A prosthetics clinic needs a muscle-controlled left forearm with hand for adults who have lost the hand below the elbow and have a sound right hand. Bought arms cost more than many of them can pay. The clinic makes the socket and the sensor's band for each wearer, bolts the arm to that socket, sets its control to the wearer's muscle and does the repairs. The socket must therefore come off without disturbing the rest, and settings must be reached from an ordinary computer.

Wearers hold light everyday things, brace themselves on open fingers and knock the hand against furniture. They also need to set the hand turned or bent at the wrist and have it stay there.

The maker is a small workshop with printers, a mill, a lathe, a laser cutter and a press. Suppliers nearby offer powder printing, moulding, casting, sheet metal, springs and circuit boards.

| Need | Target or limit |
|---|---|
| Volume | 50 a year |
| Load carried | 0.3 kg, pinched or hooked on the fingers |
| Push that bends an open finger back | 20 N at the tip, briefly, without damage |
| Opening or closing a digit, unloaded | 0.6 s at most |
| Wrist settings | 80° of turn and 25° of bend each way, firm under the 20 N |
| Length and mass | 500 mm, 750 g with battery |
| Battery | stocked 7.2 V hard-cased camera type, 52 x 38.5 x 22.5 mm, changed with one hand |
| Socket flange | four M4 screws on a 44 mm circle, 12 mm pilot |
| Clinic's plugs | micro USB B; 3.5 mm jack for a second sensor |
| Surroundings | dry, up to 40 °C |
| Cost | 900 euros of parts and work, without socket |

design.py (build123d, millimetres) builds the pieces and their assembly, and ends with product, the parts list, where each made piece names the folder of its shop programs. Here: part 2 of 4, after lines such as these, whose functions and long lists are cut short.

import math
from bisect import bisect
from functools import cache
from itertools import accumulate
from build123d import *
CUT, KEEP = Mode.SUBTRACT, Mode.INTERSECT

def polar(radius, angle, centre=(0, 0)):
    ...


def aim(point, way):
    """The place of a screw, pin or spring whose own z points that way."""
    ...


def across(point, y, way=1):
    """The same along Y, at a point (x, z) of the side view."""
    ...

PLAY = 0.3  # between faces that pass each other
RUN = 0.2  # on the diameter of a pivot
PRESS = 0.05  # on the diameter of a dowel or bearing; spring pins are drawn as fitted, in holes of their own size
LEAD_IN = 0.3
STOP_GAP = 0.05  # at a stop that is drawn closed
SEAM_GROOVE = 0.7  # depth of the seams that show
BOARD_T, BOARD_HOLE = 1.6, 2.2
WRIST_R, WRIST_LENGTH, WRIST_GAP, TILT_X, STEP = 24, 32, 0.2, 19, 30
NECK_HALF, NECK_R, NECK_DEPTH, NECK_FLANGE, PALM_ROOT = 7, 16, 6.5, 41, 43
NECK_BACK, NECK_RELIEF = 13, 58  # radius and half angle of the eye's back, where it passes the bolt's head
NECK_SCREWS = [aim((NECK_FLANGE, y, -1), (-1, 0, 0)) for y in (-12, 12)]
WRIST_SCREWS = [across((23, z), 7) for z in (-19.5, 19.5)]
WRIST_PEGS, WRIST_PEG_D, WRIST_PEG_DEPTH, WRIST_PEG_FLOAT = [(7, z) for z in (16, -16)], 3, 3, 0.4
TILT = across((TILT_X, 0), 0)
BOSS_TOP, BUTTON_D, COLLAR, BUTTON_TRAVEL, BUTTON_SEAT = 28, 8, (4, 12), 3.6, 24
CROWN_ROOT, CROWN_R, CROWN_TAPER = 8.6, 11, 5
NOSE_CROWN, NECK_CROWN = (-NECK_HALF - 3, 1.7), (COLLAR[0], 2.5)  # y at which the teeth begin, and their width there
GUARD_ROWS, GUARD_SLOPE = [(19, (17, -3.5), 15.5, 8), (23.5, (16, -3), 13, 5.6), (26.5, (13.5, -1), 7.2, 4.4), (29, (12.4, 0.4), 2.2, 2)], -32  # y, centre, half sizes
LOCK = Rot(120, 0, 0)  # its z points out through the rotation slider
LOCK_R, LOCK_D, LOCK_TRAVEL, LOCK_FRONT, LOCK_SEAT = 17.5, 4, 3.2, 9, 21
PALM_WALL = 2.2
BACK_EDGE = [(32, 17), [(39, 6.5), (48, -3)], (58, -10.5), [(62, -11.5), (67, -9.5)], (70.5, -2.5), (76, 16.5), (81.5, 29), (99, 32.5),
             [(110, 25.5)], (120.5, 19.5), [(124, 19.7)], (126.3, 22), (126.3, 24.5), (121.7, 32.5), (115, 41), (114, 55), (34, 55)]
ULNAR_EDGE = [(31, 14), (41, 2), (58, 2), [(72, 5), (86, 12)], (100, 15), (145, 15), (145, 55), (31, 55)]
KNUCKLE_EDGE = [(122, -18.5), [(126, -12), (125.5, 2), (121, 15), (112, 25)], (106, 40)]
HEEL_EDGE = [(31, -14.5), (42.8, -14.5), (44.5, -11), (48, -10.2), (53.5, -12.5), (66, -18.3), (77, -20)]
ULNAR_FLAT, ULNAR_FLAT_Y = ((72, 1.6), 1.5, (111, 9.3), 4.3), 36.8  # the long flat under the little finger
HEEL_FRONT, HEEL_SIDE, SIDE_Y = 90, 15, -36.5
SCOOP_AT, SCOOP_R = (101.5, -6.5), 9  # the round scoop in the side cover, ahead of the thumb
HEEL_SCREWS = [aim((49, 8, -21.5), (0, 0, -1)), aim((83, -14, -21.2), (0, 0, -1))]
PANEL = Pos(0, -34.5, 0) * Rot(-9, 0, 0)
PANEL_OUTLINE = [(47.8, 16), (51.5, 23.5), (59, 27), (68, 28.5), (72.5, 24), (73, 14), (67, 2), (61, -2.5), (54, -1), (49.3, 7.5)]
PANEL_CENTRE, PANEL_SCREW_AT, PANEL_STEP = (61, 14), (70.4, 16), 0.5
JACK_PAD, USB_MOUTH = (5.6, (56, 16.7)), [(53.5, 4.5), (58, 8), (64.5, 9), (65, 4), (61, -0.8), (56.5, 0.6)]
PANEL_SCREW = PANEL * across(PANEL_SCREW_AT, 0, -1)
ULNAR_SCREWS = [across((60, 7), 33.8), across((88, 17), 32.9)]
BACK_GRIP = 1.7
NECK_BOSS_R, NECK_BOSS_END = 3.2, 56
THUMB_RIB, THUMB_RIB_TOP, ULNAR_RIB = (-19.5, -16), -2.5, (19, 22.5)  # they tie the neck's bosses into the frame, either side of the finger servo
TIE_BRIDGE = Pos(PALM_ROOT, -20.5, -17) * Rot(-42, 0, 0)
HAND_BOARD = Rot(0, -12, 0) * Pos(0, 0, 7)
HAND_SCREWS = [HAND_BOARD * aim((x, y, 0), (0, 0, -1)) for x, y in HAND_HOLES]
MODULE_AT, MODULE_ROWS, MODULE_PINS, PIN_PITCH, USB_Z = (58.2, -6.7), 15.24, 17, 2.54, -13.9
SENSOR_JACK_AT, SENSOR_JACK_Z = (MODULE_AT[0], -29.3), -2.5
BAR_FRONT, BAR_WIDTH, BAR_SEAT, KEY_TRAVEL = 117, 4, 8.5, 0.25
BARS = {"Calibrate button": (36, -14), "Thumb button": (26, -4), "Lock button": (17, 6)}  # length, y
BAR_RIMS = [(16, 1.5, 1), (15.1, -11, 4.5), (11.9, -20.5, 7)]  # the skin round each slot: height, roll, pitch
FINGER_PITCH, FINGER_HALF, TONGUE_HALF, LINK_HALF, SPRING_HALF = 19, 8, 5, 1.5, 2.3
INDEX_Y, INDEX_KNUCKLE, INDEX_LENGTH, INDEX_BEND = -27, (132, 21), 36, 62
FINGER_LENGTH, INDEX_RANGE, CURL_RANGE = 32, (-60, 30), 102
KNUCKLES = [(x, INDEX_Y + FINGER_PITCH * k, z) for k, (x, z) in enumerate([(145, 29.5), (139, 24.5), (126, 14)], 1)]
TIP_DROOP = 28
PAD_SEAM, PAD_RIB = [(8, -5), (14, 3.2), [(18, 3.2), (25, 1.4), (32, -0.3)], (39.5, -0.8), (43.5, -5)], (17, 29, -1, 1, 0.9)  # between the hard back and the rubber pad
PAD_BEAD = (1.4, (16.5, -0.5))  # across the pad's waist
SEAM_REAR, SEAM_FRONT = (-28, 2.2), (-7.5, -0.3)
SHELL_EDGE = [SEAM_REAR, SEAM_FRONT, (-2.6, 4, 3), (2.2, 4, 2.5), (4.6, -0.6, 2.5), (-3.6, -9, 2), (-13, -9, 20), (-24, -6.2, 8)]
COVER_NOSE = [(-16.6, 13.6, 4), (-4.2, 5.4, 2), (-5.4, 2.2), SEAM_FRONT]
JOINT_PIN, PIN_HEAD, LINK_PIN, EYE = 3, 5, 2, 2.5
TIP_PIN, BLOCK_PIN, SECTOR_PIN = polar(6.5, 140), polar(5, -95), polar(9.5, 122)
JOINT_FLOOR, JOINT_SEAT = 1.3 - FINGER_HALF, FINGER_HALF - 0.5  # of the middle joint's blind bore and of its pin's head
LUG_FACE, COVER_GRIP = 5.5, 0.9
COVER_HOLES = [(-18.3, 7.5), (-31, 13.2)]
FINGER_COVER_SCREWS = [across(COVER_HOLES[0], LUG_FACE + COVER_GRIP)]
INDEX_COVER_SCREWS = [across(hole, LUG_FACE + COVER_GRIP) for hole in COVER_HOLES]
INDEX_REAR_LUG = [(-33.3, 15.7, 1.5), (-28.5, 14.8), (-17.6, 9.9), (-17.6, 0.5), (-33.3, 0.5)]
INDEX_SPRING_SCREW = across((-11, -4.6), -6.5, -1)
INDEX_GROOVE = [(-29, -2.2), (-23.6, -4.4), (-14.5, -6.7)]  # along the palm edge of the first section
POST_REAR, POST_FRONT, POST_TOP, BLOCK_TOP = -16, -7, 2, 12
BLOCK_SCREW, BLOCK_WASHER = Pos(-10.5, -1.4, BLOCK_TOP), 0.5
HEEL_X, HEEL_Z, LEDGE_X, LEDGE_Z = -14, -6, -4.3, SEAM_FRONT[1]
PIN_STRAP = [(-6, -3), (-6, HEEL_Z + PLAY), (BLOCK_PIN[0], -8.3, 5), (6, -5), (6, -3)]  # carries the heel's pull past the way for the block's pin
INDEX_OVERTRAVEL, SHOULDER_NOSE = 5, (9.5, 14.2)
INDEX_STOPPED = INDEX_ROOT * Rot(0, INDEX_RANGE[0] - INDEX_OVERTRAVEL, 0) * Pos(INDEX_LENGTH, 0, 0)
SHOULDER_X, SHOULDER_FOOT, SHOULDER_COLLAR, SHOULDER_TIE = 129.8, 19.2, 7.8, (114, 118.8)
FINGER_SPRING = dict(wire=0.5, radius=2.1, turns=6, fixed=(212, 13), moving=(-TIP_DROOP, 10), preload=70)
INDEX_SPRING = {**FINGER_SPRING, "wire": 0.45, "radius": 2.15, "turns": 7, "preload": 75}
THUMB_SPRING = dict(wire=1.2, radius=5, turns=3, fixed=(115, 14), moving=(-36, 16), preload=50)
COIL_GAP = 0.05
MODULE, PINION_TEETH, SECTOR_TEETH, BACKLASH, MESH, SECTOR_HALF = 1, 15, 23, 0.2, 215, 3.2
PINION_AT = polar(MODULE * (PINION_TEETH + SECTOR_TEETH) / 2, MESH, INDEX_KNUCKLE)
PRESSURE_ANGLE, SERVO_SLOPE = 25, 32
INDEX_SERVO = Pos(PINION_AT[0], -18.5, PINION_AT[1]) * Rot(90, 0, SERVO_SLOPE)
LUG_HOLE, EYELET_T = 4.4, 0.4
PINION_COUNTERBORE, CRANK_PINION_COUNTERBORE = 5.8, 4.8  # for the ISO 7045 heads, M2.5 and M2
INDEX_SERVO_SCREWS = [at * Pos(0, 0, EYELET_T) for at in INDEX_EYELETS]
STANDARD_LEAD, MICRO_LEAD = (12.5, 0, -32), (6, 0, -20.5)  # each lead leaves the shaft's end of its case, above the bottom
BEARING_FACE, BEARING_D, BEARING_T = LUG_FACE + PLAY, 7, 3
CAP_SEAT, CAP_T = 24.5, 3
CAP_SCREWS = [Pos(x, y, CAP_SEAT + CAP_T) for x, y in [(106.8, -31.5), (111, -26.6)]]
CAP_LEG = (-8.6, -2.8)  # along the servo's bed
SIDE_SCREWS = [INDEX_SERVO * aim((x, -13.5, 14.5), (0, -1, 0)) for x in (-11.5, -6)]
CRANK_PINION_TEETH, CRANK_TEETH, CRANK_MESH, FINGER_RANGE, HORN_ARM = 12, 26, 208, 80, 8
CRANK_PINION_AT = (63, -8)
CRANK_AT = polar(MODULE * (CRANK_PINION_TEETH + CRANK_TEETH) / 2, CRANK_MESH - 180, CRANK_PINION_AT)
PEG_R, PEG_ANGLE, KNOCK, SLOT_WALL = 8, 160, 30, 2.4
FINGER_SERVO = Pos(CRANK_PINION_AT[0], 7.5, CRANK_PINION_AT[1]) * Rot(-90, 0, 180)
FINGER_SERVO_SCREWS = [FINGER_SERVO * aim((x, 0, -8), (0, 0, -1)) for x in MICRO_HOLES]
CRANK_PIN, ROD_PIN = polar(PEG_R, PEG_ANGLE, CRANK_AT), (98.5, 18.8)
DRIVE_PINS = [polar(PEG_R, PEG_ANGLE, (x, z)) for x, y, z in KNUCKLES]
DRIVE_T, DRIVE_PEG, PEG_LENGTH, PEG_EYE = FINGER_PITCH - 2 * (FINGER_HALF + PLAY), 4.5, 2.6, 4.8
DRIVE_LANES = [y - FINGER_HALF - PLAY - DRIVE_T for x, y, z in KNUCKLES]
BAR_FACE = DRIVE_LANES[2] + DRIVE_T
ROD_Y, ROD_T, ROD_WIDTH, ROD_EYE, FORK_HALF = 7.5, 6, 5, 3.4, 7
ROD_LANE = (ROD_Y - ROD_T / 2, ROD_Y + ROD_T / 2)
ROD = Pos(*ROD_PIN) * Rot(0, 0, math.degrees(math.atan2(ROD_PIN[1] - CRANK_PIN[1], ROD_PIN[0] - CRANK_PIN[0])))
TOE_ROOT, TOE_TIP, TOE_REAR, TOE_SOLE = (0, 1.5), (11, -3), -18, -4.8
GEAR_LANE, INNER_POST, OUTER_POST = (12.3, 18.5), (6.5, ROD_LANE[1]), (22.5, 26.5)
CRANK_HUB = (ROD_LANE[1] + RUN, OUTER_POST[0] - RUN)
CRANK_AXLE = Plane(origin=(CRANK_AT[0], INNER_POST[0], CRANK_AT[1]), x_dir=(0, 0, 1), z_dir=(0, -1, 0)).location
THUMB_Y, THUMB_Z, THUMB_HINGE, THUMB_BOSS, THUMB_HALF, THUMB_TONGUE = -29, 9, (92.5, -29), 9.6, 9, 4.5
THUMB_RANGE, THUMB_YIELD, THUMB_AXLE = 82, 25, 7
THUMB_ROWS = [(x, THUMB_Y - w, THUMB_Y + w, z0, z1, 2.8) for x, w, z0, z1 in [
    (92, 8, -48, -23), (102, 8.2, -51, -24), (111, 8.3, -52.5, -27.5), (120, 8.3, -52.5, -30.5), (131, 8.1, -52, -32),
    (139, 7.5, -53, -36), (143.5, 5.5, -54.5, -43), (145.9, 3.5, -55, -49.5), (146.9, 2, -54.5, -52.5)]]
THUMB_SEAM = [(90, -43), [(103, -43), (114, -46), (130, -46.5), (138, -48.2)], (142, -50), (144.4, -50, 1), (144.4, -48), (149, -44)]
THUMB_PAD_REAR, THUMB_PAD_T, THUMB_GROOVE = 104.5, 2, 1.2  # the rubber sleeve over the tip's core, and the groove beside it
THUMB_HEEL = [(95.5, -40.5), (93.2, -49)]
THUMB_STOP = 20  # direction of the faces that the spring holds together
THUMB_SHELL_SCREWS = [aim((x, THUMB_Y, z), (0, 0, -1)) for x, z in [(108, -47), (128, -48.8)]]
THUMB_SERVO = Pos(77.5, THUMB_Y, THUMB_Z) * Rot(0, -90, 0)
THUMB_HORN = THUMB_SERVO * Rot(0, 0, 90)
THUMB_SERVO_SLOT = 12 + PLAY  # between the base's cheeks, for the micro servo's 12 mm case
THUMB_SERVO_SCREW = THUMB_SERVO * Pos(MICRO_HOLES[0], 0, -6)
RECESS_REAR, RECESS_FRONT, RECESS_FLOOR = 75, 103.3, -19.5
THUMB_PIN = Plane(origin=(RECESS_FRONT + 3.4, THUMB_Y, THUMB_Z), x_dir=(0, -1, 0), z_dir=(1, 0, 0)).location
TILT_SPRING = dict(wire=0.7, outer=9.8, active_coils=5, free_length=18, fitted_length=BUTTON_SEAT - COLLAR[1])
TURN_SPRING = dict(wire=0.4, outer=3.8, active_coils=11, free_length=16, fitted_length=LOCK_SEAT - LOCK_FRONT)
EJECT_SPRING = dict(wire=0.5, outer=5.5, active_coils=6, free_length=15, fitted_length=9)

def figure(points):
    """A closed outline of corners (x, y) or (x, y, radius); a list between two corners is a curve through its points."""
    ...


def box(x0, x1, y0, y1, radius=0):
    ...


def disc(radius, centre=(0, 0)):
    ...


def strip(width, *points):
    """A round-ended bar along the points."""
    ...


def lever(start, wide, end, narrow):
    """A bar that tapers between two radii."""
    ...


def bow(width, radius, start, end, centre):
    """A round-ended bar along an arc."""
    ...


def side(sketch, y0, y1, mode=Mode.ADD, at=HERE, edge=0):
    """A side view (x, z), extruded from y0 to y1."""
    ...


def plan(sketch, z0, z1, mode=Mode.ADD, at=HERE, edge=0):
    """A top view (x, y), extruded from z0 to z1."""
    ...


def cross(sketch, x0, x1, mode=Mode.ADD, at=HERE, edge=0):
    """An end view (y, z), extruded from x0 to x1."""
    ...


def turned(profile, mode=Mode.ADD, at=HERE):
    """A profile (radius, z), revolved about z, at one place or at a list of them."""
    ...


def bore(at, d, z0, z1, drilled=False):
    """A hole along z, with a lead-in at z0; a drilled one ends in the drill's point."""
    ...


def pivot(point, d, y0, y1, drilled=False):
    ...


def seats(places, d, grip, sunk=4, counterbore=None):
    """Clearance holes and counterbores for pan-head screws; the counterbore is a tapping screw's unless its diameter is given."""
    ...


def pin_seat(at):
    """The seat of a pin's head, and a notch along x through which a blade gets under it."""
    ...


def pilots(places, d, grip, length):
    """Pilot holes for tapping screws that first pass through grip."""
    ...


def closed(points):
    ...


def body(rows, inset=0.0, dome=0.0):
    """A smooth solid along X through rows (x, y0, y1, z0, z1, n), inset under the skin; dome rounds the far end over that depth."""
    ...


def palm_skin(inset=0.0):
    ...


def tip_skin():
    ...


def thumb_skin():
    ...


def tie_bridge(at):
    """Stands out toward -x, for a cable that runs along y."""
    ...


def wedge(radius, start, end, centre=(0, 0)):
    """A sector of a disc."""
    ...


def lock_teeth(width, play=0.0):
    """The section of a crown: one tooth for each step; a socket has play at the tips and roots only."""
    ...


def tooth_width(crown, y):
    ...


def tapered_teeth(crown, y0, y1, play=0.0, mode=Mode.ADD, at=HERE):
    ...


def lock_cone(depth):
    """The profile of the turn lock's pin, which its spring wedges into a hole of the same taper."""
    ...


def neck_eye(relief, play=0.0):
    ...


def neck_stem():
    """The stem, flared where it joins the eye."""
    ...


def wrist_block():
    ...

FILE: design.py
def make_wrist_thumb_half():
    with BuildPart() as part:
        add(wrist_block())
        side(disc(50), 0, 40, CUT)
        for y, centre, long, high in GUARD_ROWS:  # the ridge that guards the button
            with BuildSketch(Plane.XZ.offset(y)):
                with Locations(centre):
                    Ellipse(long, high, GUARD_SLOPE)
        loft()
        for z, width, front in [(20.5, 21, 19), (23.4, 14.5, 16.5), (WRIST_R + 1, 11, 12.5)]:  # the mound round the slider
            with BuildSketch(Plane(LOCK).offset(z)):
                add(strip(width, (-6, 0), (front, 0)) & box(1.3, 32, -12, 12))
        loft()
        bore(TILT, BUTTON_D + PLAY, -BOSS_TOP - 2, 0)
        plan(strip(8, (-6, 0), (10.5 + LOCK_TRAVEL, 0)), 22, 30, CUT, LOCK)
        cross(box(-3.1, 3.1, LOCK_R - 2.7, LOCK_R + 2.7) + box(-2, 2, LOCK_R, 23), -1, LOCK_FRONT + LOCK_TRAVEL, CUT, LOCK)
        cross(disc(2.1, (0, LOCK_R)), 0, LOCK_SEAT, CUT, LOCK)
        tapered_teeth(NOSE_CROWN, NOSE_CROWN[0] - 0.8, 0.5 - NECK_HALF, RUN, CUT, TILT)
        pilots(WRIST_SCREWS, 2.9, 7, 16)
        pivot(WRIST_PEGS[0], WRIST_PEG_D + RUN, 0, -WRIST_PEG_DEPTH)
        for depth, flare in [(0, LEAD_IN), (LEAD_IN, 0), (WRIST_PEG_DEPTH, 0)]:  # the second peg's slot
            with BuildSketch(Plane.XZ.offset(depth)):
                with Locations(WRIST_PEGS[1]):
                    SlotCenterToCenter(2 * WRIST_PEG_FLOAT, WRIST_PEG_D + RUN + 2 * flare, rotation=90)
        loft(ruled=True, mode=CUT)
    return part.part


def make_wrist_finger_half():
    r, tip = WRIST_PEG_D / 2, 0.4 - WRIST_PEG_DEPTH
    with BuildPart() as part:
        add(wrist_block())
        side(disc(50), -40, 0, CUT)
        plan(lock_teeth(tooth_width(NECK_CROWN, NECK_HALF) + PLAY, RUN), 0, COLLAR[1] + BUTTON_TRAVEL, CUT, TILT)  # keeps the freed button clocked
        plan(disc(5.1), 0, BUTTON_SEAT, CUT, TILT)
        seats(WRIST_SCREWS, 2.9, 7)
        for x, y, z in (at.position for at in WRIST_SCREWS):  # the heads lie in open notches
            side(strip(6.2, (x, z), (x, 2 * z)), y, BOSS_TOP, CUT)
        for peg in WRIST_PEGS:  # pegs that locate the other half
            turned([(0, tip), (r - 0.4, tip), (r, tip + 0.4), (r, 1), (0, 1)], at=across(peg, 0))
    return part.part


def make_neck():
    with BuildPart() as part:
        side(neck_eye(NECK_RELIEF) + neck_stem(), -NECK_HALF, NECK_HALF, at=Pos(TILT_X, 0, 0))
        cross(box(-15.5, 15.5, -8, 8, 3), NECK_FLANGE, PALM_ROOT + 2)
        fillet(part.edges().filter_by(Axis.Z).filter_by_position(Axis.X, NECK_FLANGE - 0.1, NECK_FLANGE + 0.1).filter_by_position(Axis.Y, -NECK_HALF - 0.1, NECK_HALF + 0.1), 1.8)
        throat = NECK_CROWN[0] - 0.2
        plan(disc(CROWN_R + 0.4), -NECK_HALF, BUTTON_TRAVEL + 0.6 - NECK_HALF, CUT, TILT)  # the freed nose crown lies here
        tapered_teeth(NECK_CROWN, throat, NECK_HALF, RUN, CUT, TILT)
        plan(lock_teeth(tooth_width(NECK_CROWN, NECK_HALF), RUN), -NECK_HALF, throat, CUT, TILT)
        seats(NECK_SCREWS, 2.9, 4, 1)
    return part.part


def make_tilt_button():
    r, near = BUTTON_D / 2, -BOSS_TOP - BUTTON_TRAVEL
    with BuildPart() as part:
        turned([(0, near), (r, near, 0.8), (r, BOSS_TOP - 0.5), (r - 0.5, BOSS_TOP), (0, BOSS_TOP)])
        plan(disc(CROWN_ROOT - 0.1), NOSE_CROWN[0], COLLAR[1])
        tapered_teeth(NOSE_CROWN, NOSE_CROWN[0], -NECK_HALF)
        tapered_teeth(NECK_CROWN, NECK_CROWN[0], NECK_HALF)
        plan(lock_teeth(tooth_width(NECK_CROWN, NECK_HALF)), NECK_HALF, COLLAR[1])
    return part.part


def make_turn_slider():
    with BuildPart() as part:
        plan(strip(7, (-6, 0), (10.5, 0)), 17, WRIST_R + 3, edge=2.8)
        plan(box(0.6, 20, -5, 5), 22.2, 30, KEEP)
        cross(box(-3, 3, LOCK_R - 2.5, LOCK_R + 2.5) + box(-1.75, 1.75, LOCK_R, 23), 0.6, LOCK_FRONT)
        cross(disc(LOCK_D / 2, (0, LOCK_R)), 0, 1)
        turned(lock_cone(2.6), at=aim((0, 0, LOCK_R), (1, 0, 0)))
    return part.part


# ---------------------------------------------------------------- palm

def facet_and_recess():
    """The slope under the index servo, and the thumb's recess."""
    cross(figure([(-12.3, -70), (-12.3, -38), (-17, 24), (-60, 24), (-60, -70)]), -60, 60, CUT, INDEX_SERVO)
    plan(box(RECESS_REAR, RECESS_FRONT, -50, RECESS_FLOOR), -40, 18, CUT)


def heel_zone(gap, mode):
    rear, start, *curve, end = [(x, z - gap) for x, z in HEEL_EDGE]
    side(figure([rear, start, curve, end, (HEEL_FRONT - gap, -20), (HEEL_FRONT - gap, -40), (31, -40)]), -50, -20, mode)
    side(box(31, HEEL_FRONT - gap, -40, -10), -20, HEEL_SIDE - gap, mode)


def palm_walls():
    """The walls, ribs and posts inside the palm frame."""
    with BuildPart() as walls:
        cross(disc(60), 30, PALM_ROOT + 2)
        cross(box(-18, 18, -30, 9.5), PALM_ROOT, PALM_ROOT + 4.5)
        for at in NECK_SCREWS:
            cross(strip(2 * NECK_BOSS_R, (at.position.Y, -1), (at.position.Y, -30)), PALM_ROOT, NECK_BOSS_END)
        near, far = (at.position for at in NECK_SCREWS)
        side(box(PALM_ROOT, NECK_BOSS_END, -30, THUMB_RIB_TOP), THUMB_RIB[0], near.Y)
        side(box(PALM_ROOT, RECESS_REAR, -30, THUMB_RIB_TOP), *THUMB_RIB)
        side(box(PALM_ROOT, NECK_BOSS_END, -30, far.Z + 1), far.Y, ULNAR_RIB[1])
        side(figure([(NECK_BOSS_END, -30), (NECK_BOSS_END, far.Z + 1), (CRANK_AT[0], -5), (96, -9), (96, -30)]), *ULNAR_RIB)
        plan(box(-34, 60, -50, -10.15), -70, 30, at=INDEX_SERVO)  # bed and posts of the index servo
        plan(box(-37.5, -30.3, -20, 8), -17.5, -10.5, at=INDEX_SERVO)
        plan(box(10.3, 19, -20, -1.5), -17.5, -10.5, at=INDEX_SERVO)
        for x0, x1 in [(-22, -17.2), (6.2, 11)]:  # posts of the finger servo
            plan(box(x0, x1, -20, 5), -6, 1.5, at=FINGER_SERVO)
        cross(box(-20, 30, -30, -14.2), 80.2, 86)
        side(box(PALM_ROOT, 70, -30, -2.5), -30, -27)
        cross(figure([(-29, -30), (-29, -14), (-33.5, -2), (-33.5, 19), (-16, 19), (-16, -30)]), 68.3, RECESS_REAR)  # walls of the thumb's recess
        side(box(RECESS_REAR - 1, RECESS_FRONT + 4, -30, 9), -24, -17.3)
        side(figure([(RECESS_FRONT, -30), (RECESS_FRONT, CAP_SEAT), (115, CAP_SEAT), (115, SHOULDER_FOOT), (111, 17.8), (107.3, 13), (107.3, -30)]), -45, -23.2)
        for x, y, z in KNUCKLES:
            side(box(x + POST_FRONT - 2, 145, -30, z + HEEL_Z), y - 11, 45)
            side(box(x + POST_REAR, 145, -30, z + HEEL_Z), y - 11, y + FINGER_HALF)
        side(box(116, 135, -30, 19), 17.8, DRIVE_LANES[2] - PLAY)  # guides the drive bar
        side(figure([(118, 7), (126, 15.5), (135, 17), (135, 0)]), 17.8, BAR_FACE)  # braces the ring finger's post
        for lane in (INNER_POST, OUTER_POST):  # posts of the crank's axle
            side(lever((CRANK_AT[0] + 9, -26), 17, CRANK_AT, 3.3), *lane)
        cross(box(INNER_POST[0], OUTER_POST[1], -30, -14.2), 72, 96)
        for at in HEEL_SCREWS:
            plan(box(-4.5, 3, -3, 3), -7, 5, at=at)
        for x, y, z in (at.position for at in ULNAR_SCREWS):
            cross(Pos(y, z) * figure([(-BACK_GRIP, 2.6), (-7.2, 2.6), (-7.2, -3), (5, -18), (5, -5.5), (-BACK_GRIP, -5.5)]), x - 3, x + 3)
    return walls.part


def palm_holes():
    with BuildPart() as holes:
        cross(box(-15.6, 15.6, -8.1, 8.1, 3), PALM_ROOT - 1, PALM_ROOT + 2)  # takes the neck's flange
        plan(strip(7.2, (0, 0), (-15, 0)) + micro_arm(0.1), 0, 4.5, at=THUMB_HORN)
        for places, radius in [(INDEX_SERVO_SCREWS, 2.9), (FINGER_SERVO_SCREWS, 2.2)]:  # ways for the screwdriver
            for at in places:
                plan(disc(radius), 0, 45, at=at)
        boot, _, level = STANDARD_LEAD  # ways for the servos' leads
        plan(box(10, boot + PLAY, -3.4, 20), level - 2.6, level + 2.1, at=INDEX_SERVO)
        plan(figure([(10, -3.4), (14.3, -3.4), (16.4, 1), (16.4, 20), (10, 20)]), level - 2.6, level + 1, at=INDEX_SERVO)
        plan(box(5, 13, -4, 3.6, 1), -23.5, -16, at=FINGER_SERVO)
        plan(strip(4.8, (0, 0), (0, -6)), 6, 40, at=THUMB_SERVO)
        side(box(91, RECESS_FRONT - 2, 5, 15, 3), -24, -17)  # way for the thumb servo's lead
        plan(disc(PIN_HEAD / 2 + RUN), 0, 45, at=CRANK_AXLE)  # way for the crank's axle
        for centre, teeth in [(CRANK_PINION_AT, CRANK_PINION_TEETH), (CRANK_AT, CRANK_TEETH)]:  # clears the gears
            side(disc(MODULE * (teeth / 2 + 1) + 0.5, centre), GEAR_LANE[0] - 1, GEAR_LANE[1] + 0.5)
        side(box(RECESS_FRONT, RECESS_FRONT + 4, -20, -16), -45, RECESS_FLOOR)
        for at in HEEL_SCREWS:
            plan(disc(3.9), -1.5, 5, at=at)
    return holes.part


def index_shoulder():
    """Rises from a collar round the bearing and leans on the wall under the cap; its nose reaches into the index cover."""
    near, far = INDEX_Y + SECTOR_HALF + PLAY, INDEX_Y + FINGER_HALF
    chin, tip = ((p.X, p.Z) for p in ((INDEX_STOPPED * Pos(INDEX_REAR_LUG[0][0], 0, z)).position for z in SHOULDER_NOSE))
    (rear, front), top = SHOULDER_TIE, tip[1]
    outline = [(rear, SHOULDER_FOOT), (front, SHOULDER_FOOT), (SHOULDER_X, INDEX_KNUCKLE[1] + 1), (SHOULDER_X, top), (SHOULDER_X - 2.5, top, 4),
               (rear + 2, CAP_SEAT), (rear, CAP_SEAT)]
    side(disc(SHOULDER_COLLAR, INDEX_KNUCKLE), INDEX_Y + BEARING_FACE, far)
    side(figure(outline) - disc(4.2 + PLAY, INDEX_KNUCKLE), near, far)
    side(figure([(SHOULDER_X, chin[1] - 4), chin, tip, (SHOULDER_X, top)]), near, INDEX_Y + LUG_FACE)
    side(box(rear, front, SHOULDER_FOOT, CAP_SEAT), INDEX_Y - SECTOR_HALF, near)

def make_palm_frame():
    kx, kz = INDEX_KNUCKLE
    lane = INDEX_Y + FINGER_HALF + PLAY
    with BuildPart() as inside:
        add(palm_walls())
        add(palm_skin(PALM_WALL + PLAY), mode=KEEP)
    with BuildPart() as bare:  # the skin that no cover takes
        side(figure([[(x, z - PLAY) for x, z in p] if isinstance(p, list) else (p[0], p[1] - PLAY) for p in ULNAR_EDGE[1:-2]] + [(145, -40), (41, -40)]), HEEL_SIDE, 50)
        side(box(HEEL_FRONT, 145, -40, 0), RECESS_FLOOR, HEEL_SIDE)
        side(box(RECESS_FRONT, 145, -40, 0), SIDE_Y, RECESS_FLOOR)
    with BuildPart() as room:
        add(palm_skin(PALM_WALL + 0.7))
        plan(box(-34, 60, -50, -10.15), -70, 30, CUT, INDEX_SERVO)
    with BuildPart() as part:
        add(palm_skin())
        add(bare.part, mode=KEEP)
        add(room.part, mode=CUT)
        add(inside.part)
        cross(disc(60), 20, PALM_ROOT, CUT)
        tie_bridge(TIE_BRIDGE)
        facet_and_recess()
        side(lever(*ULNAR_FLAT), ULNAR_FLAT_Y, 45, CUT)
        side(box(RECESS_FRONT - 1, 145, -40, 50), -50, SIDE_Y, CUT)
        side(box(121.5, 145, -40, 50), -50, lane, CUT)  # the index folds in here
        side(disc(6, INDEX_KNUCKLE), INDEX_Y + BEARING_FACE, -16.5)
        side(figure([(kx - 5, kz - 3), (130.8, 6.5), (137.8, 10.8), (137.8, kz)]), lane, -16.5)
        for x, y, z in KNUCKLES:
            side(box(x + POST_FRONT - 0.2, 150, -40, 50), y - FINGER_HALF - (PLAY if y > 0 else 3), 50, CUT)
            side(box(x + POST_REAR, x + POST_FRONT, z + HEEL_Z, 50), y, y + FINGER_HALF + 1, CUT)
            side(box(x + POST_REAR, x + POST_FRONT, z + HEEL_Z - 1, z + POST_TOP), y - TONGUE_HALF, y + TONGUE_HALF)
        side(Pos(*PINION_AT) * Rot(0, 0, SERVO_SLOPE) * box(-20, 15, -10.15, 5) & box(RECESS_FRONT + 4, 145, -30, 5), -40, -30.3, CUT)
        plan(box(-30.3, 10.3, -10.15, 40), -36.3, -1.2, CUT, INDEX_SERVO)
        plan(box(-37.3, 17.3, -9.3, 40), -10.5, -6, CUT, INDEX_SERVO)
        side(box(60, 80, -12, 30), -10, BACK_GRIP, CUT, PANEL)
        index_shoulder()
        add(palm_holes(), mode=CUT)
        pivot(INDEX_KNUCKLE, BEARING_D - PRESS, INDEX_Y + BEARING_FACE, INDEX_Y + BEARING_FACE + BEARING_T, drilled=True)  # 683 bearing seat
        pivot(INDEX_KNUCKLE, 3.4, -16.5, -20)
        seats([THUMB_SERVO * Pos(0, 0, 6)], 2, 1.5)
        seats(SIDE_SCREWS, 2, 3.35, 6)
        bore(aim((0, THUMB_Y, THUMB_Z), (1, 0, 0)), JOINT_PIN - PRESS, RECESS_FRONT + 4, RECESS_FRONT)
        pin_seat(THUMB_PIN)
        for lane in (INNER_POST, OUTER_POST):
            pivot(CRANK_AT, JOINT_PIN - PRESS, *lane)
        pin_seat(CRANK_AXLE)
        pilots(INDEX_SERVO_SCREWS, 2.9, 2.5 + EYELET_T, 9.5)
        pilots(FINGER_SERVO_SCREWS, 2, 2, 8)
        pilots(NECK_SCREWS, 2.9, 4, 13)
        pilots([Pos(k) * BLOCK_SCREW for k in KNUCKLES], 2.9, BLOCK_TOP - POST_TOP, 19)
        pilots([PANEL_SCREW, *ULNAR_SCREWS], 2, BACK_GRIP, 6.5)
        pilots(HEEL_SCREWS, 2, 1.5, 6.5)
        pilots(CAP_SCREWS, 2.9, CAP_T, 9.5)
    return part.part


def make_palm_cover():
    with BuildPart() as room:
        add(palm_skin(PALM_WALL))
        for at in HEEL_SCREWS:
            plan(disc(3.6), -1.5, 5, CUT, at)
    with BuildPart() as zone:
        heel_zone(PLAY, Mode.ADD)
    with BuildPart() as part:
        add(palm_skin())
        add(room.part, mode=CUT)
        add(zone.part, mode=KEEP)
        cross(disc(60), 20, PALM_ROOT, CUT)
        facet_and_recess()
        seats(HEEL_SCREWS, 2, 1.5)
    return part.part


def bar_outline(length, grown=0.0, y=0):
    return strip(BAR_WIDTH + 2 * grown, (BAR_FRONT - length + BAR_WIDTH / 2, y), (BAR_FRONT - BAR_WIDTH / 2, y))


def panel_outline(points, centre, share):
    return Sketch() + Face(closed([Vector(*centre) + (Vector(*p) - Vector(*centre)) * share for p in points]))


def panel_bevel(points, centre, *levels):
    """A recess in the port panel with sloping walls; each level is a depth and the outline's scale there."""
    loft([PANEL * Plane.XZ.offset(-y).location * panel_outline(points, centre, share) for y, share in levels], ruled=True, mode=CUT)


def make_back_cover():
    with BuildPart() as room:
        add(palm_skin(PALM_WALL))
        side(figure([(46, 8), (46, 34), (76, 34), (76, 12), (66, -4.5), (52, -4.5)]), -8, BACK_GRIP, CUT, PANEL)
        for length, y in BARS.values():
            plan(bar_outline(length, 1.8, y), BAR_SEAT, 30, CUT, HAND_BOARD)
        for at in HAND_SCREWS:
            plan(disc(2.6), -30, -BOARD_T, CUT, at)
        for at in ULNAR_SCREWS:
            plan(disc(3.3), -BACK_GRIP, 8, CUT, at)
    with BuildPart() as zone:
        side(figure(ULNAR_EDGE), KNUCKLE_EDGE[0][1], 50)
        plan(figure([*KNUCKLE_EDGE, (32.5, 40), (32.5, KNUCKLE_EDGE[0][1])]), -20, 60, KEEP)
        side(figure(BACK_EDGE), -50, KNUCKLE_EDGE[0][1])
    with BuildPart() as part:
        add(palm_skin())
        add(room.part, mode=CUT)
        add(zone.part, mode=KEEP)
        panel_bevel(PANEL_OUTLINE, PANEL_CENTRE, (0, 0.95), (-10, 1.15))
        side(panel_outline(PANEL_OUTLINE, PANEL_CENTRE, 0.88) - disc(*JACK_PAD) - disc(3, PANEL_SCREW_AT), -1, PANEL_STEP, CUT, PANEL)
        panel_bevel(USB_MOUTH, (59, 5.5), (-0.1, 1.05), (BACK_GRIP + 0.1, 0.6))
        side(disc(2.7, (SENSOR_JACK_AT[0], SENSOR_JACK_Z)), -40, -28, CUT, HAND_BOARD)
        side(strip(7, (MODULE_AT[0] - 2.5, USB_Z), (MODULE_AT[0] + 2.5, USB_Z)), -40, -30, CUT, HAND_BOARD)  # takes a micro USB plug
        for (length, y), (z, roll, pitch) in zip(BARS.values(), BAR_RIMS):
            rim = HAND_BOARD * Pos(BAR_FRONT - length / 2, y, z) * Rot(roll, pitch, 0) * Pos(length / 2 - BAR_FRONT, 0)
            loft([rim * Pos(0, 0, grown - 1.2) * bar_outline(length, grown) for grown in (-0.4, 2.2)], ruled=True, mode=CUT)  # bevel
            plan(bar_outline(length, RUN, y), BAR_SEAT - 1, 30, CUT, HAND_BOARD)
            plan(bar_outline(length, 1.5, y), 0, BAR_SEAT, CUT, HAND_BOARD)
        plan(strip(7.5, (0, 0), (12, 0)), 0, 4.8, CUT, THUMB_SERVO * Rot(0, 0, 180))  # clears the thumb's horn
        seats([PANEL_SCREW, *ULNAR_SCREWS], 2, BACK_GRIP, 8)
        pilots(HAND_SCREWS, 2, BOARD_T, 6.5)
    return part.part


def button_bar(name):
    length, y = BARS[name]
    with BuildPart() as part:
        plan(bar_outline(length, 0, y), BAR_SEAT - 1, 30)
        add(Pos(0, 0, 0.9) * HAND_BOARD.inverse() * palm_skin(), mode=KEEP)
        plan(bar_outline(length, 1.2, y), BOARD_T + 5, BAR_SEAT - PLAY)
    return part.part


def make_calibrate_button():
    return button_bar("Calibrate button")


def make_thumb_button():
    return button_bar("Thumb button")


def make_lock_button():
    return button_bar("Lock button")


def make_side_cover():
    base = [(103.6, 14), (99.5, 23), (107, 24.5), (119, 18.8), (124.5, 16.5), (129.5, -1), (103.6, -17.2)]
    crown = [(108.5, 4), (110, 11), (113, 14.5), (117.5, 15), (124, 7.5), (127, -1.2), (107, -13.5)]
    with BuildPart() as part:
        for y, outline, radius in [(SIDE_Y, base, 1), (SIDE_Y - 1.2, base, 1), (SIDE_Y - 4, crown, 2.5)]:
            with BuildSketch(Plane.XZ.offset(-y)):
                add(figure([(*p, radius) for p in outline]))
        loft(ruled=True)
        turned([(0, 1), (SCOOP_R - 3.5, 1), [(SCOOP_R - 1.3, 2.2)], (SCOOP_R, 4.5), (0, 4.5)], CUT, across(SCOOP_AT, SIDE_Y, -1))
        plan(box(-16, CAP_LEG[0] - PLAY, -10.15, -4), 12, 18.5, at=INDEX_SERVO)
        side(box(90, RECESS_FRONT + 4.3, -30, 30), SIDE_Y, 0, CUT)
        pilots(SIDE_SCREWS, 2, 3.35, 8)
    return part.part


def make_knuckle_cap():
    face = INDEX_Y - BEARING_FACE
    foot = [(p.X, p.Z) for p in ((INDEX_SERVO * Pos(x, y)).position for x, y in [(CAP_LEG[0], -3.5), (CAP_LEG[0], -10.15), (CAP_LEG[1], -10.15)])]
    with BuildPart() as part:
        side(figure([(126.7, 26.4, 1), (135.3, 28, 1.5), (137.6, 24.7, 1.5), (136, 15.7, 1.5), (129.3, 14.5, 1.5), (126.7, 18, 1)]), -38.5, face, edge=0.6)
        web = figure([*foot, (121, 12), (128, 15.5), (128, 26.3), (115.3, CAP_SEAT + CAP_T), (115.3, 18.5), (112, 12)])  # carries the bearing down to the bed
        side(web, -35, face)
        side(web - disc(4.2 + PLAY, INDEX_KNUCKLE) - box(125.8, 135, 0, INDEX_KNUCKLE[1]), face, -30.6)
        plan(box(103.5, 115.3, -35, -23.2), CAP_SEAT, CAP_SEAT + CAP_T)
        pivot(INDEX_KNUCKLE, BEARING_D - PRESS, face, face - BEARING_T, drilled=True)  # 683 bearing seat
        pivot((135, 26), 1.6, -38.5, -37)
        seats(CAP_SCREWS, 2.9, CAP_T)
        pilots(SIDE_SCREWS[1:], 2, 3.35, 8)
    return part.part


# ---------------------------------------------------------------- drives

def gear(teeth, angles):
    """The points of involute teeth at those angles."""
    pitch = MODULE * teeth / 2
    base, root, tip = pitch * math.cos(math.radians(PRESSURE_ANGLE)), pitch - 1.25 * MODULE, pitch + MODULE
    involute = lambda r: math.tan(a := math.acos(min(base / r, 1))) - a
    half = lambda r: math.degrees((math.pi * MODULE - BACKLASH) / (4 * pitch) + involute(pitch) - involute(r))
    flank = [base + (tip - base) * share for share in (0.15, 0.4, 0.7)]
    points = []
    for a in angles:
        points += [polar(root, a - half(base)), polar(base, a - half(base)), [polar(r, a - half(r)) for r in flank], polar(tip, a - half(tip)),
                   polar(tip, a + half(tip)), [polar(r, a + half(r)) for r in flank[::-1]], polar(base, a + half(base)), polar(root, a + half(base))]
    return points


def pinion_outline(teeth):
    return figure(gear(teeth, [(k + 0.5) * 360 / teeth for k in range(teeth)]))


def make_pinion():
    with BuildPart() as part:
        plan(pinion_outline(PINION_TEETH), 5, 11.7)
        plan(disc(7.4) - standard_arm(0.1), 3, 5)
        seats([Pos(0, 0, 8)], 2.5, 3, counterbore=PINION_COUNTERBORE)
    return part.part


def make_sector():
    with BuildPart() as part:
        teeth = gear(SECTOR_TEETH, [MESH + INDEX_BEND + k * 360 / SECTOR_TEETH for k in range(-5, 4)])
        side(figure([*teeth, (0, 0), SECTOR_PIN]) + disc(4.2) + strip(2 * EYE, (0, 0), SECTOR_PIN), -SECTOR_HALF, SECTOR_HALF)
        side(disc(EYE + PLAY, SECTOR_PIN) + figure([(-5.5, 5.3), (8, 4.5), (8, 15), (-5.5, 15)]), -LINK_HALF - RUN, LINK_HALF + RUN, CUT)
        pivot((0, 0), JOINT_PIN - PRESS, -SECTOR_HALF, SECTOR_HALF)
        pivot(SECTOR_PIN, LINK_PIN, -SECTOR_HALF, SECTOR_HALF)
    return part.part


def make_crank_pinion():
    with BuildPart() as part:
        plan(pinion_outline(CRANK_PINION_TEETH), 4.5, GEAR_LANE[1] - FINGER_SERVO.position.Y)
        plan(disc(6.5) - stub_arms(0.1), 3, 4.5)
        seats([Pos(0, 0, 5.5)], 2, 1, 6, counterbore=CRANK_PINION_COUNTERBORE)
    return part.part


def make_crank():
    pin, teeth = polar(PEG_R, PEG_ANGLE), gear(CRANK_TEETH, [CRANK_MESH + k * 360 / CRANK_TEETH for k in range(-1, 8)])
    with BuildPart() as part:
        side(figure([*teeth, (0, 0), polar(PEG_R + ROD_EYE - 0.5, PEG_ANGLE)]), *GEAR_LANE)
        side(strip(2 * ROD_EYE, (0, 0), pin), *CRANK_HUB)
        pivot((0, 0), JOINT_PIN + RUN / 2, *CRANK_HUB)
        pivot(pin, JOINT_PIN - PRESS, *CRANK_HUB)
    return part.part


def make_drive_rod():
    with BuildPart() as part:
        side(strip(ROD_WIDTH, CRANK_PIN, ROD_PIN) + disc(ROD_EYE, CRANK_PIN) + disc(ROD_EYE, ROD_PIN), 0, ROD_T)
        side(ROD * figure([(TOE_REAR, -ROD_WIDTH / 2), (TOE_TIP[0], TOE_SOLE, 1), TOE_TIP, TOE_ROOT]), 0, ROD_T)
        for pin in (CRANK_PIN, ROD_PIN):
            pivot(pin, JOINT_PIN + RUN, 0, ROD_T)
    return part.part


def make_drive_bar():
    """Its three pegs ride in the fingers' knock slots; with the rod's toe they keep it parallel to itself."""
    ends = [(115.8, 28.3), (112.2, 26.8), (103.7, 20.6)]  # where the beam meets each arm
    r = DRIVE_PEG / 2
    with BuildPart() as part:
        for (x, z), y in [(ends[0], DRIVE_LANES[0]), (ends[2], BAR_FACE)]:
            with BuildSketch(Plane.XZ.offset(-y)):
                with Locations((x, z)):
                    RectangleRounded(10.5, 4.6, 1.5, rotation=SERVO_SLOPE)
        loft()
        for end, pin, y in zip(ends, DRIVE_PINS, DRIVE_LANES):
            side(lever(end, 3.2, (pin[0], pin[1] + 1.2), PEG_EYE), y, y + DRIVE_T)
            turned([(0, -1), (r + 1, -1), (r + 1, 0), (r, 0, PLAY), (r, PEG_LENGTH, LEAD_IN), (0, PEG_LENGTH)], at=across(pin, y + DRIVE_T))
        side(lever(ROD_PIN, ROD_EYE, (107.6, 23.1), 2.1), ROD_Y - FORK_HALF, ROD_Y + FORK_HALF)
        (rear, root), (front, tip) = TOE_ROOT, TOE_TIP
        seat = ROD * figure([(rear, TOE_SOLE), (front + 4, TOE_SOLE), (front, tip + STOP_GAP), (rear, root + PLAY)])
        side(strip(2 * (ROD_EYE + PLAY), CRANK_PIN, ROD_PIN) + seat, ROD_LANE[0] - PLAY, ROD_LANE[1] + PLAY, CUT)
        pivot(ROD_PIN, JOINT_PIN - PRESS, ROD_Y + FORK_HALF, ROD_Y - FORK_HALF)
        side(disc(PIN_HEAD / 2 + RUN, ROD_PIN), ROD_Y + FORK_HALF, BAR_FACE, CUT)
    return part.part


# ---------------------------------------------------------------- springs

def spring_wrap(spring):
    """Degrees of wire in the coil, as fitted."""
    return 360 * spring["turns"] + (spring["fixed"][0] - 180 - spring["moving"][0]) % 360


def spring_leg(spring, which):
    """The frame of a leg in the side view: x along it from the coil; and the side of the coil that it leaves from."""
    angle, length = spring[which]
    hand = 1 if which == "moving" else -1
    return Pos(*polar(spring["radius"], angle + 90 * hand)) * Rot(0, 0, angle), length, hand


def leg_pocket(spring, which):
    """A slot for the leg, which presses on its outer wall."""
    at, length, hand = spring_leg(spring, which)
    return at * box(0, length + 0.6, *sorted((hand * spring["wire"] / 2, -hand * (spring["wire"] / 2 + 0.5))))


def torsion_spring(spring):
    wire, radius = spring["wire"], spring["radius"]
    half = spring_wrap(spring) / 720 * (wire + COIL_GAP)
    with BuildPart() as part:
        side(disc(radius + wire / 2 + 0.01) - disc(radius - wire / 2 - 0.01), -half - wire / 2 - 0.01, half + wire / 2 + 0.01)
        for which in ("fixed", "moving"):
            at, length, hand = spring_leg(spring, which)
            cross(disc(wire / 2), 0, length, at=Pos(0, hand * half, 0) * Plane.XZ.location * at)
    return part.part


def make_finger_spring():
    return torsion_spring(FINGER_SPRING)


def make_index_spring():
    return torsion_spring(INDEX_SPRING)


def make_thumb_spring():
    return torsion_spring(THUMB_SPRING)


def coil_spring(spring):
    with BuildPart() as part:
        plan(disc(spring["outer"] / 2) - disc(spring["outer"] / 2 - spring["wire"]), 0, spring["fitted_length"])
    return part.part


def make_tilt_spring():
    return coil_spring(TILT_SPRING)


def make_turn_spring():
    return coil_spring(TURN_SPRING)


def make_eject_spring():
    return coil_spring(EJECT_SPRING)


# ---------------------------------------------------------------- fingers

def middle_joint_fork():
    """The front of a first section: ears, room and stop ledges for the outer section, and the spring's seat."""
    side(figure([(-7.5, 6), (-7.5, -4.5), (-11.5, -9.5), (8, -9.5), (8, 6)]), -TONGUE_HALF - PLAY, TONGUE_HALF + PLAY, CUT)
    for way in (-1, 1):
        side(figure([(-8, LEDGE_Z), (LEDGE_X, LEDGE_Z), (LEDGE_X, -2), (-8, -4.5)]), way * (SPRING_HALF + PLAY), way * (TONGUE_HALF + 1))
    side(leg_pocket(FINGER_SPRING, "fixed"), -SPRING_HALF, SPRING_HALF, CUT)
    pivot((0, 0), JOINT_PIN - PRESS, FINGER_HALF, JOINT_FLOOR, drilled=True)
    pin_seat(Plane(origin=(0, JOINT_SEAT, 0), x_dir=(-1, 0, -1), z_dir=(0, 1, 0)).location)


def cover_lug(at, grown=0.0):
    x, z = at.position.X, at.position.Z
    return strip(5 + 2 * grown, (x, z), (x, -1))


def make_first_section():
    """The drive peg lies at the end of a slot, so that a knock folds the finger against its spring."""
    root, sole = (-FINGER_LENGTH, 0), HEEL_Z + STOP_GAP
    crest = polar(PEG_R, PEG_ANGLE)[1] + (DRIVE_PEG + PLAY) / 2 + SLOT_WALL
    foot = [(HEEL_X, sole), (HEEL_X + 2.5, sole), (HEEL_X + 4, HEEL_Z + PLAY), (1, HEEL_Z + PLAY)]
    with BuildPart() as part:
        side(figure([*SHELL_EDGE[:-1], (-FINGER_LENGTH + 2, -6.6, 4), (-FINGER_LENGTH - 3, -4.5, 2), (-FINGER_LENGTH - 3, 3.8, 2), (-FINGER_LENGTH + 2, 3.8, 2)]), -FINGER_HALF, FINGER_HALF, edge=1)
        cross(figure([(-9, 20), (-9, -2), (-7, -7.5, 5), (-3, -9.5), (3, -9.5), (7, -7.5, 5), (9, -2), (9, 20)]), -50, 10, KEEP)
        for way, back in [(-1, [(-6, crest, 8), (HEEL_X, crest, 6.5)]), (1, [(-3, 5.6), (HEEL_X, -2.6, 1)])]:  # the slotted heel is the deeper one
            side(Pos(*root) * figure([(2.5, 0), (2.5, 5.6, 2), *back, *foot]), way * (TONGUE_HALF + PLAY), way * FINGER_HALF)
        side(cover_lug(FINGER_COVER_SCREWS[0]), LINK_HALF + PLAY, LUG_FACE)
        side(disc(10.2, root), -TONGUE_HALF - PLAY, TONGUE_HALF + PLAY, CUT)
        side(figure([(-25, -6), (-14, -2.2), (-7, -1), (-7, 12), (-25, 12)]), -LINK_HALF - PLAY, LINK_HALF + PLAY, CUT)
        middle_joint_fork()
        side(bow(DRIVE_PEG + PLAY, PEG_R, PEG_ANGLE, PEG_ANGLE + KNOCK, root), -FINGER_HALF, 0, CUT)
        side(Pos(*root) * figure(PIN_STRAP), TONGUE_HALF + PLAY, FINGER_HALF)
        side(Pos(*root) * disc(LINK_PIN / 2 + RUN, BLOCK_PIN), 0, FINGER_HALF, CUT)  # lets the block's pin in
        pivot(root, JOINT_PIN - PRESS, FINGER_HALF, -FINGER_HALF)
        pilots(FINGER_COVER_SCREWS, 1.7, COVER_GRIP, 4.5)
    return part.part


def make_index_first_section():
    root = (-INDEX_LENGTH, 0)
    with BuildPart() as part:
        side(figure([*SHELL_EDGE, (-31, -3, 2), (-31, 2.2)]), -FINGER_HALF, FINGER_HALF, edge=1)
        cross(figure([(-9, 20), (-9, -4), (-7, -8.5, 3), (-3, -9.5), (3, -9.5), (7, -8.5, 3), (9, -4), (9, 20)]), -50, 10, KEEP)
        side(disc(8.1, root), -9, 9, CUT)
        side(strip(0.9, *INDEX_GROOVE), -9, SEAM_GROOVE - FINGER_HALF, CUT)
        side(disc(4.2, root) + figure([(-INDEX_LENGTH, 2), (-26, 1.5), (-24, -5.5), (-INDEX_LENGTH, -4.2)]), -LUG_FACE, LUG_FACE)
        side(cover_lug(INDEX_COVER_SCREWS[0]) + figure(INDEX_REAR_LUG), LINK_HALF + PLAY, LUG_FACE)
        side(disc(12.4, root) + wedge(12.9, -90, -20, root), -SECTOR_HALF - PLAY, SECTOR_HALF + PLAY, CUT)
        middle_joint_fork()
        pivot(root, JOINT_PIN + RUN, -LUG_FACE, LUG_FACE)
        pilots(INDEX_COVER_SCREWS, 1.7, COVER_GRIP, 4.5)
        seats([INDEX_SPRING_SCREW], 1.7, 0.1)
        pilots([INDEX_SPRING_SCREW], 1.7, 0, 4.5)
    return part.part


def hollow_cover():
    side(box(-45, 0, -2, 10), -LINK_HALF - PLAY, LINK_HALF + PLAY, CUT)
    side(disc(9.6) + box(-9.6, 0, -2, 0), -TONGUE_HALF - PLAY, TONGUE_HALF + PLAY, CUT)


def make_finger_cover():
    with BuildPart() as part:
        side(figure([SEAM_REAR, (-28.5, 8, 4), (-33, 14.2, 1), (-25, 14.8, 10), *COVER_NOSE]), -FINGER_HALF, FINGER_HALF, edge=0.7)
        cross(figure([(-9, -5), (-9, 5), (-6.5, 12.5, 6), (0, 15.6, 8), (6.5, 12.5, 6), (9, 5), (9, -5)]), -50, 10, KEEP)
        hollow_cover()
        side(cover_lug(FINGER_COVER_SCREWS[0], 0.15), 0, LUG_FACE, CUT)
        seats(FINGER_COVER_SCREWS, 1.7, COVER_GRIP)
    return part.part


def make_index_cover():
    root = (-INDEX_LENGTH, 0)
    with BuildPart() as part:
        side(figure([SEAM_REAR, (-41, 12.4, 8), (-48.5, 22.2, 0.6), (-38, 18.3, 10), (-26, 15.4, 10), *COVER_NOSE]), -FINGER_HALF, FINGER_HALF, edge=0.5)
        plan(figure([(-50, -6), (-42, -3), (-35, 9), (-50, 9)]), 0, 30, CUT)  # the pointed end is a fin on the thumb side
        side(disc(8.1, root), -9, 9, CUT)
        hollow_cover()
        side(disc(12.4, root), -SECTOR_HALF - PLAY, SECTOR_HALF + PLAY, CUT)
        side(figure([(-36, 12), (-17, 10.4), (-17, 0), (-36, 0)]), -LINK_HALF - PLAY, LINK_HALF + PLAY, CUT)
        side(figure([(-33.5, 15.9), (-28.4, 15), (-16.9, 9.9), (-5, 2), (-5, -2), (-33.5, -2)]), 0, LUG_FACE, CUT)
        side(box(-45, INDEX_REAR_LUG[0][0] + PLAY, 0, SHOULDER_NOSE[1] + 2 * PLAY), SECTOR_HALF - PLAY, BEARING_FACE, CUT)  # lets the frame's shoulder in
        for hole in COVER_HOLES:
            pivot(hole, 2, -FINGER_HALF, 0)
        seats(INDEX_COVER_SCREWS, 1.7, COVER_GRIP)
    return part.part


def pad_zone():
    """All on the palm side of a fingertip's seam, less the rib that locates the pad."""
    with BuildPart() as zone:
        side(figure([*PAD_SEAM, (54, PAD_SEAM[-1][1]), (54, -15), (0, -15), (0, PAD_SEAM[0][1])]), -17, 17)
        plan(box(*PAD_RIB), 0.1, 6, CUT)
    return zone.part


def pad_skin():
    with BuildPart() as skin:
        add(tip_skin())
        side(disc(*PAD_BEAD), -3, 3, edge=1)
    return skin.part


def make_finger_pad():
    with BuildPart() as part:
        add(pad_skin())
        add(pad_zone(), mode=KEEP)
    return part.part


def make_outer_section():
    along, heel = Rot(0, TIP_DROOP, 0), LEDGE_Z + STOP_GAP
    with BuildPart() as part:
        side(figure([(-20, 5.6, 1), (-20, 8.8, 1), (-5, 7.3, 30), (7, 6.9), (7, 4.8), (-9, 4.9, 20)]), -4, 4, at=along, edge=0.8)  # tail over the joint
        side(disc(3.8) + strip(2 * EYE + 0.2, (0, 0), TIP_PIN) + figure([(0, heel), (-7.2, heel), (-7.2, 4), TIP_PIN, (-3.6, 8.6), (7, 3), (5, -3.6), (0, -3)]), -TONGUE_HALF, TONGUE_HALF)
        add(along * (tip_skin() - pad_zone()))
        side(figure([(-12, 4.6), (5, 4.6), (5, -6), (-12, -6)]), -SPRING_HALF, SPRING_HALF, CUT, along)
        side(leg_pocket(FINGER_SPRING, "moving"), -SPRING_HALF, SPRING_HALF, CUT)
        pivot((0, 0), JOINT_PIN + RUN, TONGUE_HALF, -TONGUE_HALF)
        pivot(TIP_PIN, LINK_PIN, TONGUE_HALF, -TONGUE_HALF)
    return part.part


def link(start, width):
    """Straight from start to the outer section's pin, so that its load doesn't bend it."""
    with BuildPart() as part:
        side(strip(width, start, TIP_PIN) + disc(EYE, start) + disc(EYE, TIP_PIN), -LINK_HALF, LINK_HALF)
        for point in (start, TIP_PIN):
            pivot(point, LINK_PIN + RUN, LINK_HALF, -LINK_HALF)
    return part.part


def make_finger_link():
    return link((BLOCK_PIN[0] - FINGER_LENGTH, BLOCK_PIN[1]), 4.8)


def make_index_link():
    return link((SECTOR_PIN[0] - INDEX_LENGTH, SECTOR_PIN[1]), 3.6)


def make_knuckle_block():
    with BuildPart() as part:
        side(figure([(POST_REAR, POST_TOP), (POST_REAR, 6), (-13.6, BLOCK_TOP), (-5, BLOCK_TOP, 3), (3.6, 2.4, 3), (2.2, -8.2, 3), (POST_FRONT, -6.8, 1),
                     (POST_FRONT, POST_TOP)]), -TONGUE_HALF, TONGUE_HALF)
        side(box(-3.6, 8, -12, 2.5, 1), -LINK_HALF - PLAY, LINK_HALF + PLAY, CUT)
        pivot((0, 0), JOINT_PIN + RUN, TONGUE_HALF, -TONGUE_HALF)
        pivot(BLOCK_PIN, LINK_PIN, TONGUE_HALF, -TONGUE_HALF)
        seats([BLOCK_SCREW], 2.9, BLOCK_TOP - POST_TOP)
    return part.part


# ---------------------------------------------------------------- thumb

HINGE = Pos(THUMB_HINGE[0], THUMB_Y, THUMB_HINGE[1])


def yielded(point):
    """Where a point of the thumb's tip lies when the tip has given way fully."""
    x, z = point[0] - THUMB_HINGE[0], point[1] - THUMB_HINGE[1]
    return polar(math.hypot(x, z), math.degrees(math.atan2(z, x)) - THUMB_YIELD, THUMB_HINGE)

def make_thumb_base():
    near, far, front = THUMB_Y - 8.6, THUMB_Y + 6, RECESS_FRONT - PLAY
    near_cheek, far_cheek = THUMB_Y - THUMB_SERVO_SLOT / 2, THUMB_Y + THUMB_SERVO_SLOT / 2
    with BuildPart() as part:
        side(figure([(85.5, -8.1), (front, -8.1), (front, -11.5, 2), (98.7, -15, 3), (98, -22), (92, -36), (82, -38, 4), (75.7, -30, 4), (78.6, -17, 3), (82, -14.2), (85.5, -14.2)]),
             near, far, edge=0.8)
        side(figure([(78, -33), (91, -33), *map(yielded, THUMB_HEEL), (82.8, yielded(THUMB_HEEL[1])[1], 0.6), (82.8, -43.5)]), near + 0.4, THUMB_Y - 1)  # spur
        side(figure([(81.7, -16), (83.5, -1.5, 5), (87, 2.6, 3), (99, 2.4, 1), (100, -3), (89.6, -3), (89.3, -5.4), (99.5, -6.8), (99, -13)]), near, near_cheek, edge=0.6)
        cheek = [(far - 1, -8.1), (far_cheek, -8.1), (far_cheek, 3), (far + 2.2, 3, 1), (far + 2.2, -11), (far - 1, -14)]
        cross(figure(cheek), 85.5, 98.5)  # the two cheeks take the servo's torque by its case
        cross(box(THUMB_Y - 6, far + 2.2, -10, 3, 1), 100.6, front)
        cross(figure(cheek) & box(far - 1, far + 2.2, -10, 2), 98.5, 100.6)
        side(figure([(87, -6.6, 1.5), (96.5, -8, 2), (94, -16, 3), (88.5, -18, 1.5), (85.5, -11, 4)]), near - 0.9, near + 1, edge=0.7)  # raised pad
        cross(disc(4, (THUMB_Y, THUMB_Z)) + box(THUMB_Y - 4, THUMB_Y + 4, -10, THUMB_Z), 100.6, front)
        way_in = strip(2 * (THUMB_BOSS + PLAY), (0, 0), polar(8, THUMB_SPRING["moving"][0]))  # the tip slides on along the spring's leg
        for way in (-1, 1):
            side(way_in + wedge(20, -95, 45) + box(0, 15, 0, THUMB_BOSS + PLAY), way * THUMB_TONGUE, way * 12, CUT, HINGE)
        turned([(0, 0), (THUMB_BOSS, 0), (THUMB_BOSS + 2.2, 3), (0, 3)], CUT, across(THUMB_HINGE, near + 1.8, -1))  # bevelled ring round the hinge
        side(disc(THUMB_BOSS) + wedge(12, THUMB_STOP, 70), -THUMB_TONGUE, THUMB_TONGUE, at=HINGE)
        swept = [Rot(0, 0, -a) * leg_pocket(THUMB_SPRING, "moving") for a in range(-5, THUMB_YIELD + 5, 5)]
        side(disc(6.1) + wedge(7.2, 60, 84) + wedge(THUMB_BOSS + 0.2, 0, THUMB_STOP) + leg_pocket(THUMB_SPRING, "fixed") + (disc(THUMB_BOSS + 0.2) & (swept[0] + swept[1:])), -2.3, 12, CUT, HINGE)
        bore(HINGE * across((0, 0), 0), THUMB_AXLE, -THUMB_TONGUE, 0)
        bore(aim((0, THUMB_Y, THUMB_Z), (1, 0, 0)), JOINT_PIN + RUN, front, 100)
        pilots([THUMB_SERVO_SCREW], 2, 2, 8)
    return part.part


def thumb_zone(z):
    """All between the tip's seam and that height."""
    with BuildPart() as zone:
        side(figure([*THUMB_SEAM, (156, THUMB_SEAM[-1][1]), (156, z), (THUMB_SEAM[0][0], z)]), THUMB_Y - 18, THUMB_Y + 18)
    return zone.part


def thumb_half(z):
    add(thumb_skin())
    add(thumb_zone(z), mode=KEEP)


def thumb_core():
    return body(THUMB_ROWS[:-3], THUMB_PAD_T, dome=3)


def make_thumb_pad():
    with BuildPart() as part:
        thumb_half(-10)
        cross(disc(90), 80, THUMB_PAD_REAR, CUT)
        add(thumb_core(), mode=CUT)
    return part.part


def make_thumb_tip():
    fork, stop = THUMB_TONGUE + RUN, THUMB_STOP - 0.4
    with BuildPart() as part:
        add(thumb_skin())
        cross(disc(90), THUMB_PAD_REAR, 160, CUT)
        add(thumb_core())
        add(thumb_zone(-10), mode=KEEP)
        side(figure([(85, -10), (100, -10), (100, -35), (102, -38), (102, -50), (85, -50)]), -45, -15, CUT)
        side(disc(THUMB_BOSS), -THUMB_HALF, THUMB_HALF, at=HINGE, edge=1)
        side(wedge(12, 0, stop), -fork - 1, fork + 1, at=HINGE)
        side(disc(THUMB_BOSS + PLAY) + wedge(12.4, stop, 90), -fork, fork, CUT, HINGE)
        side(leg_pocket(THUMB_SPRING, "moving"), 0, fork, CUT, HINGE)
        axle = HINGE * across((0, 0), 0)
        bore(axle, THUMB_AXLE, 0.8 - THUMB_HALF, THUMB_HALF - 3.2)
        bore(axle, 13.4, -THUMB_HALF, 0.8 - THUMB_HALF)
        bore(axle, 11, THUMB_HALF, THUMB_HALF - 1.8)
        seats([axle * Pos(0, 0, THUMB_HALF - 1.8)], 2, 1.5)
        pilots(THUMB_SHELL_SCREWS, 2, 1.8, 8)
    return part.part


def make_thumb_shell():
    with BuildPart() as groove:  # the rim stands back along the seam
        add(Pos(0, 0, -THUMB_GROOVE) * thumb_zone(-10))
        add(body(THUMB_ROWS, SEAM_GROOVE), mode=CUT)
        cross(disc(90), THUMB_PAD_REAR - 2, THUMB_SEAM[2][0] - 1, KEEP)
    with BuildPart() as part:
        thumb_half(-60)
        add(groove.part, mode=CUT)
        side(figure([*THUMB_HEEL, (THUMB_HEEL[1][0], -60), (85, -60), (85, THUMB_HEEL[0][1])]), -45, -15, CUT)
        seats(THUMB_SHELL_SCREWS, 2, 4, 8)
    return part.part


def make_hinge_cap():
    seat, end, r = 0.8 - THUMB_HALF, THUMB_HALF - 3.2, (THUMB_AXLE - PLAY) / 2
    with BuildPart() as part:
        turned([(0, seat - 2), (4.4, seat - 2), (5, seat - 1.4), (5, seat), (r, seat), (r, end - 0.5), (r - 0.5, end), (0, end)])
        pilots([Pos(0, 0, THUMB_HALF - 1.8)], 2, 1.4, 8)
    return part.part


# ---------------------------------------------------------------- boards

def bare_board(outline, holes):
    with BuildPart() as part:
        plan(figure(outline), 0, BOARD_T)
        for hole in holes:
            plan(disc(BOARD_HOLE / 2, hole), 0, BOARD_T, CUT)
    return part.part
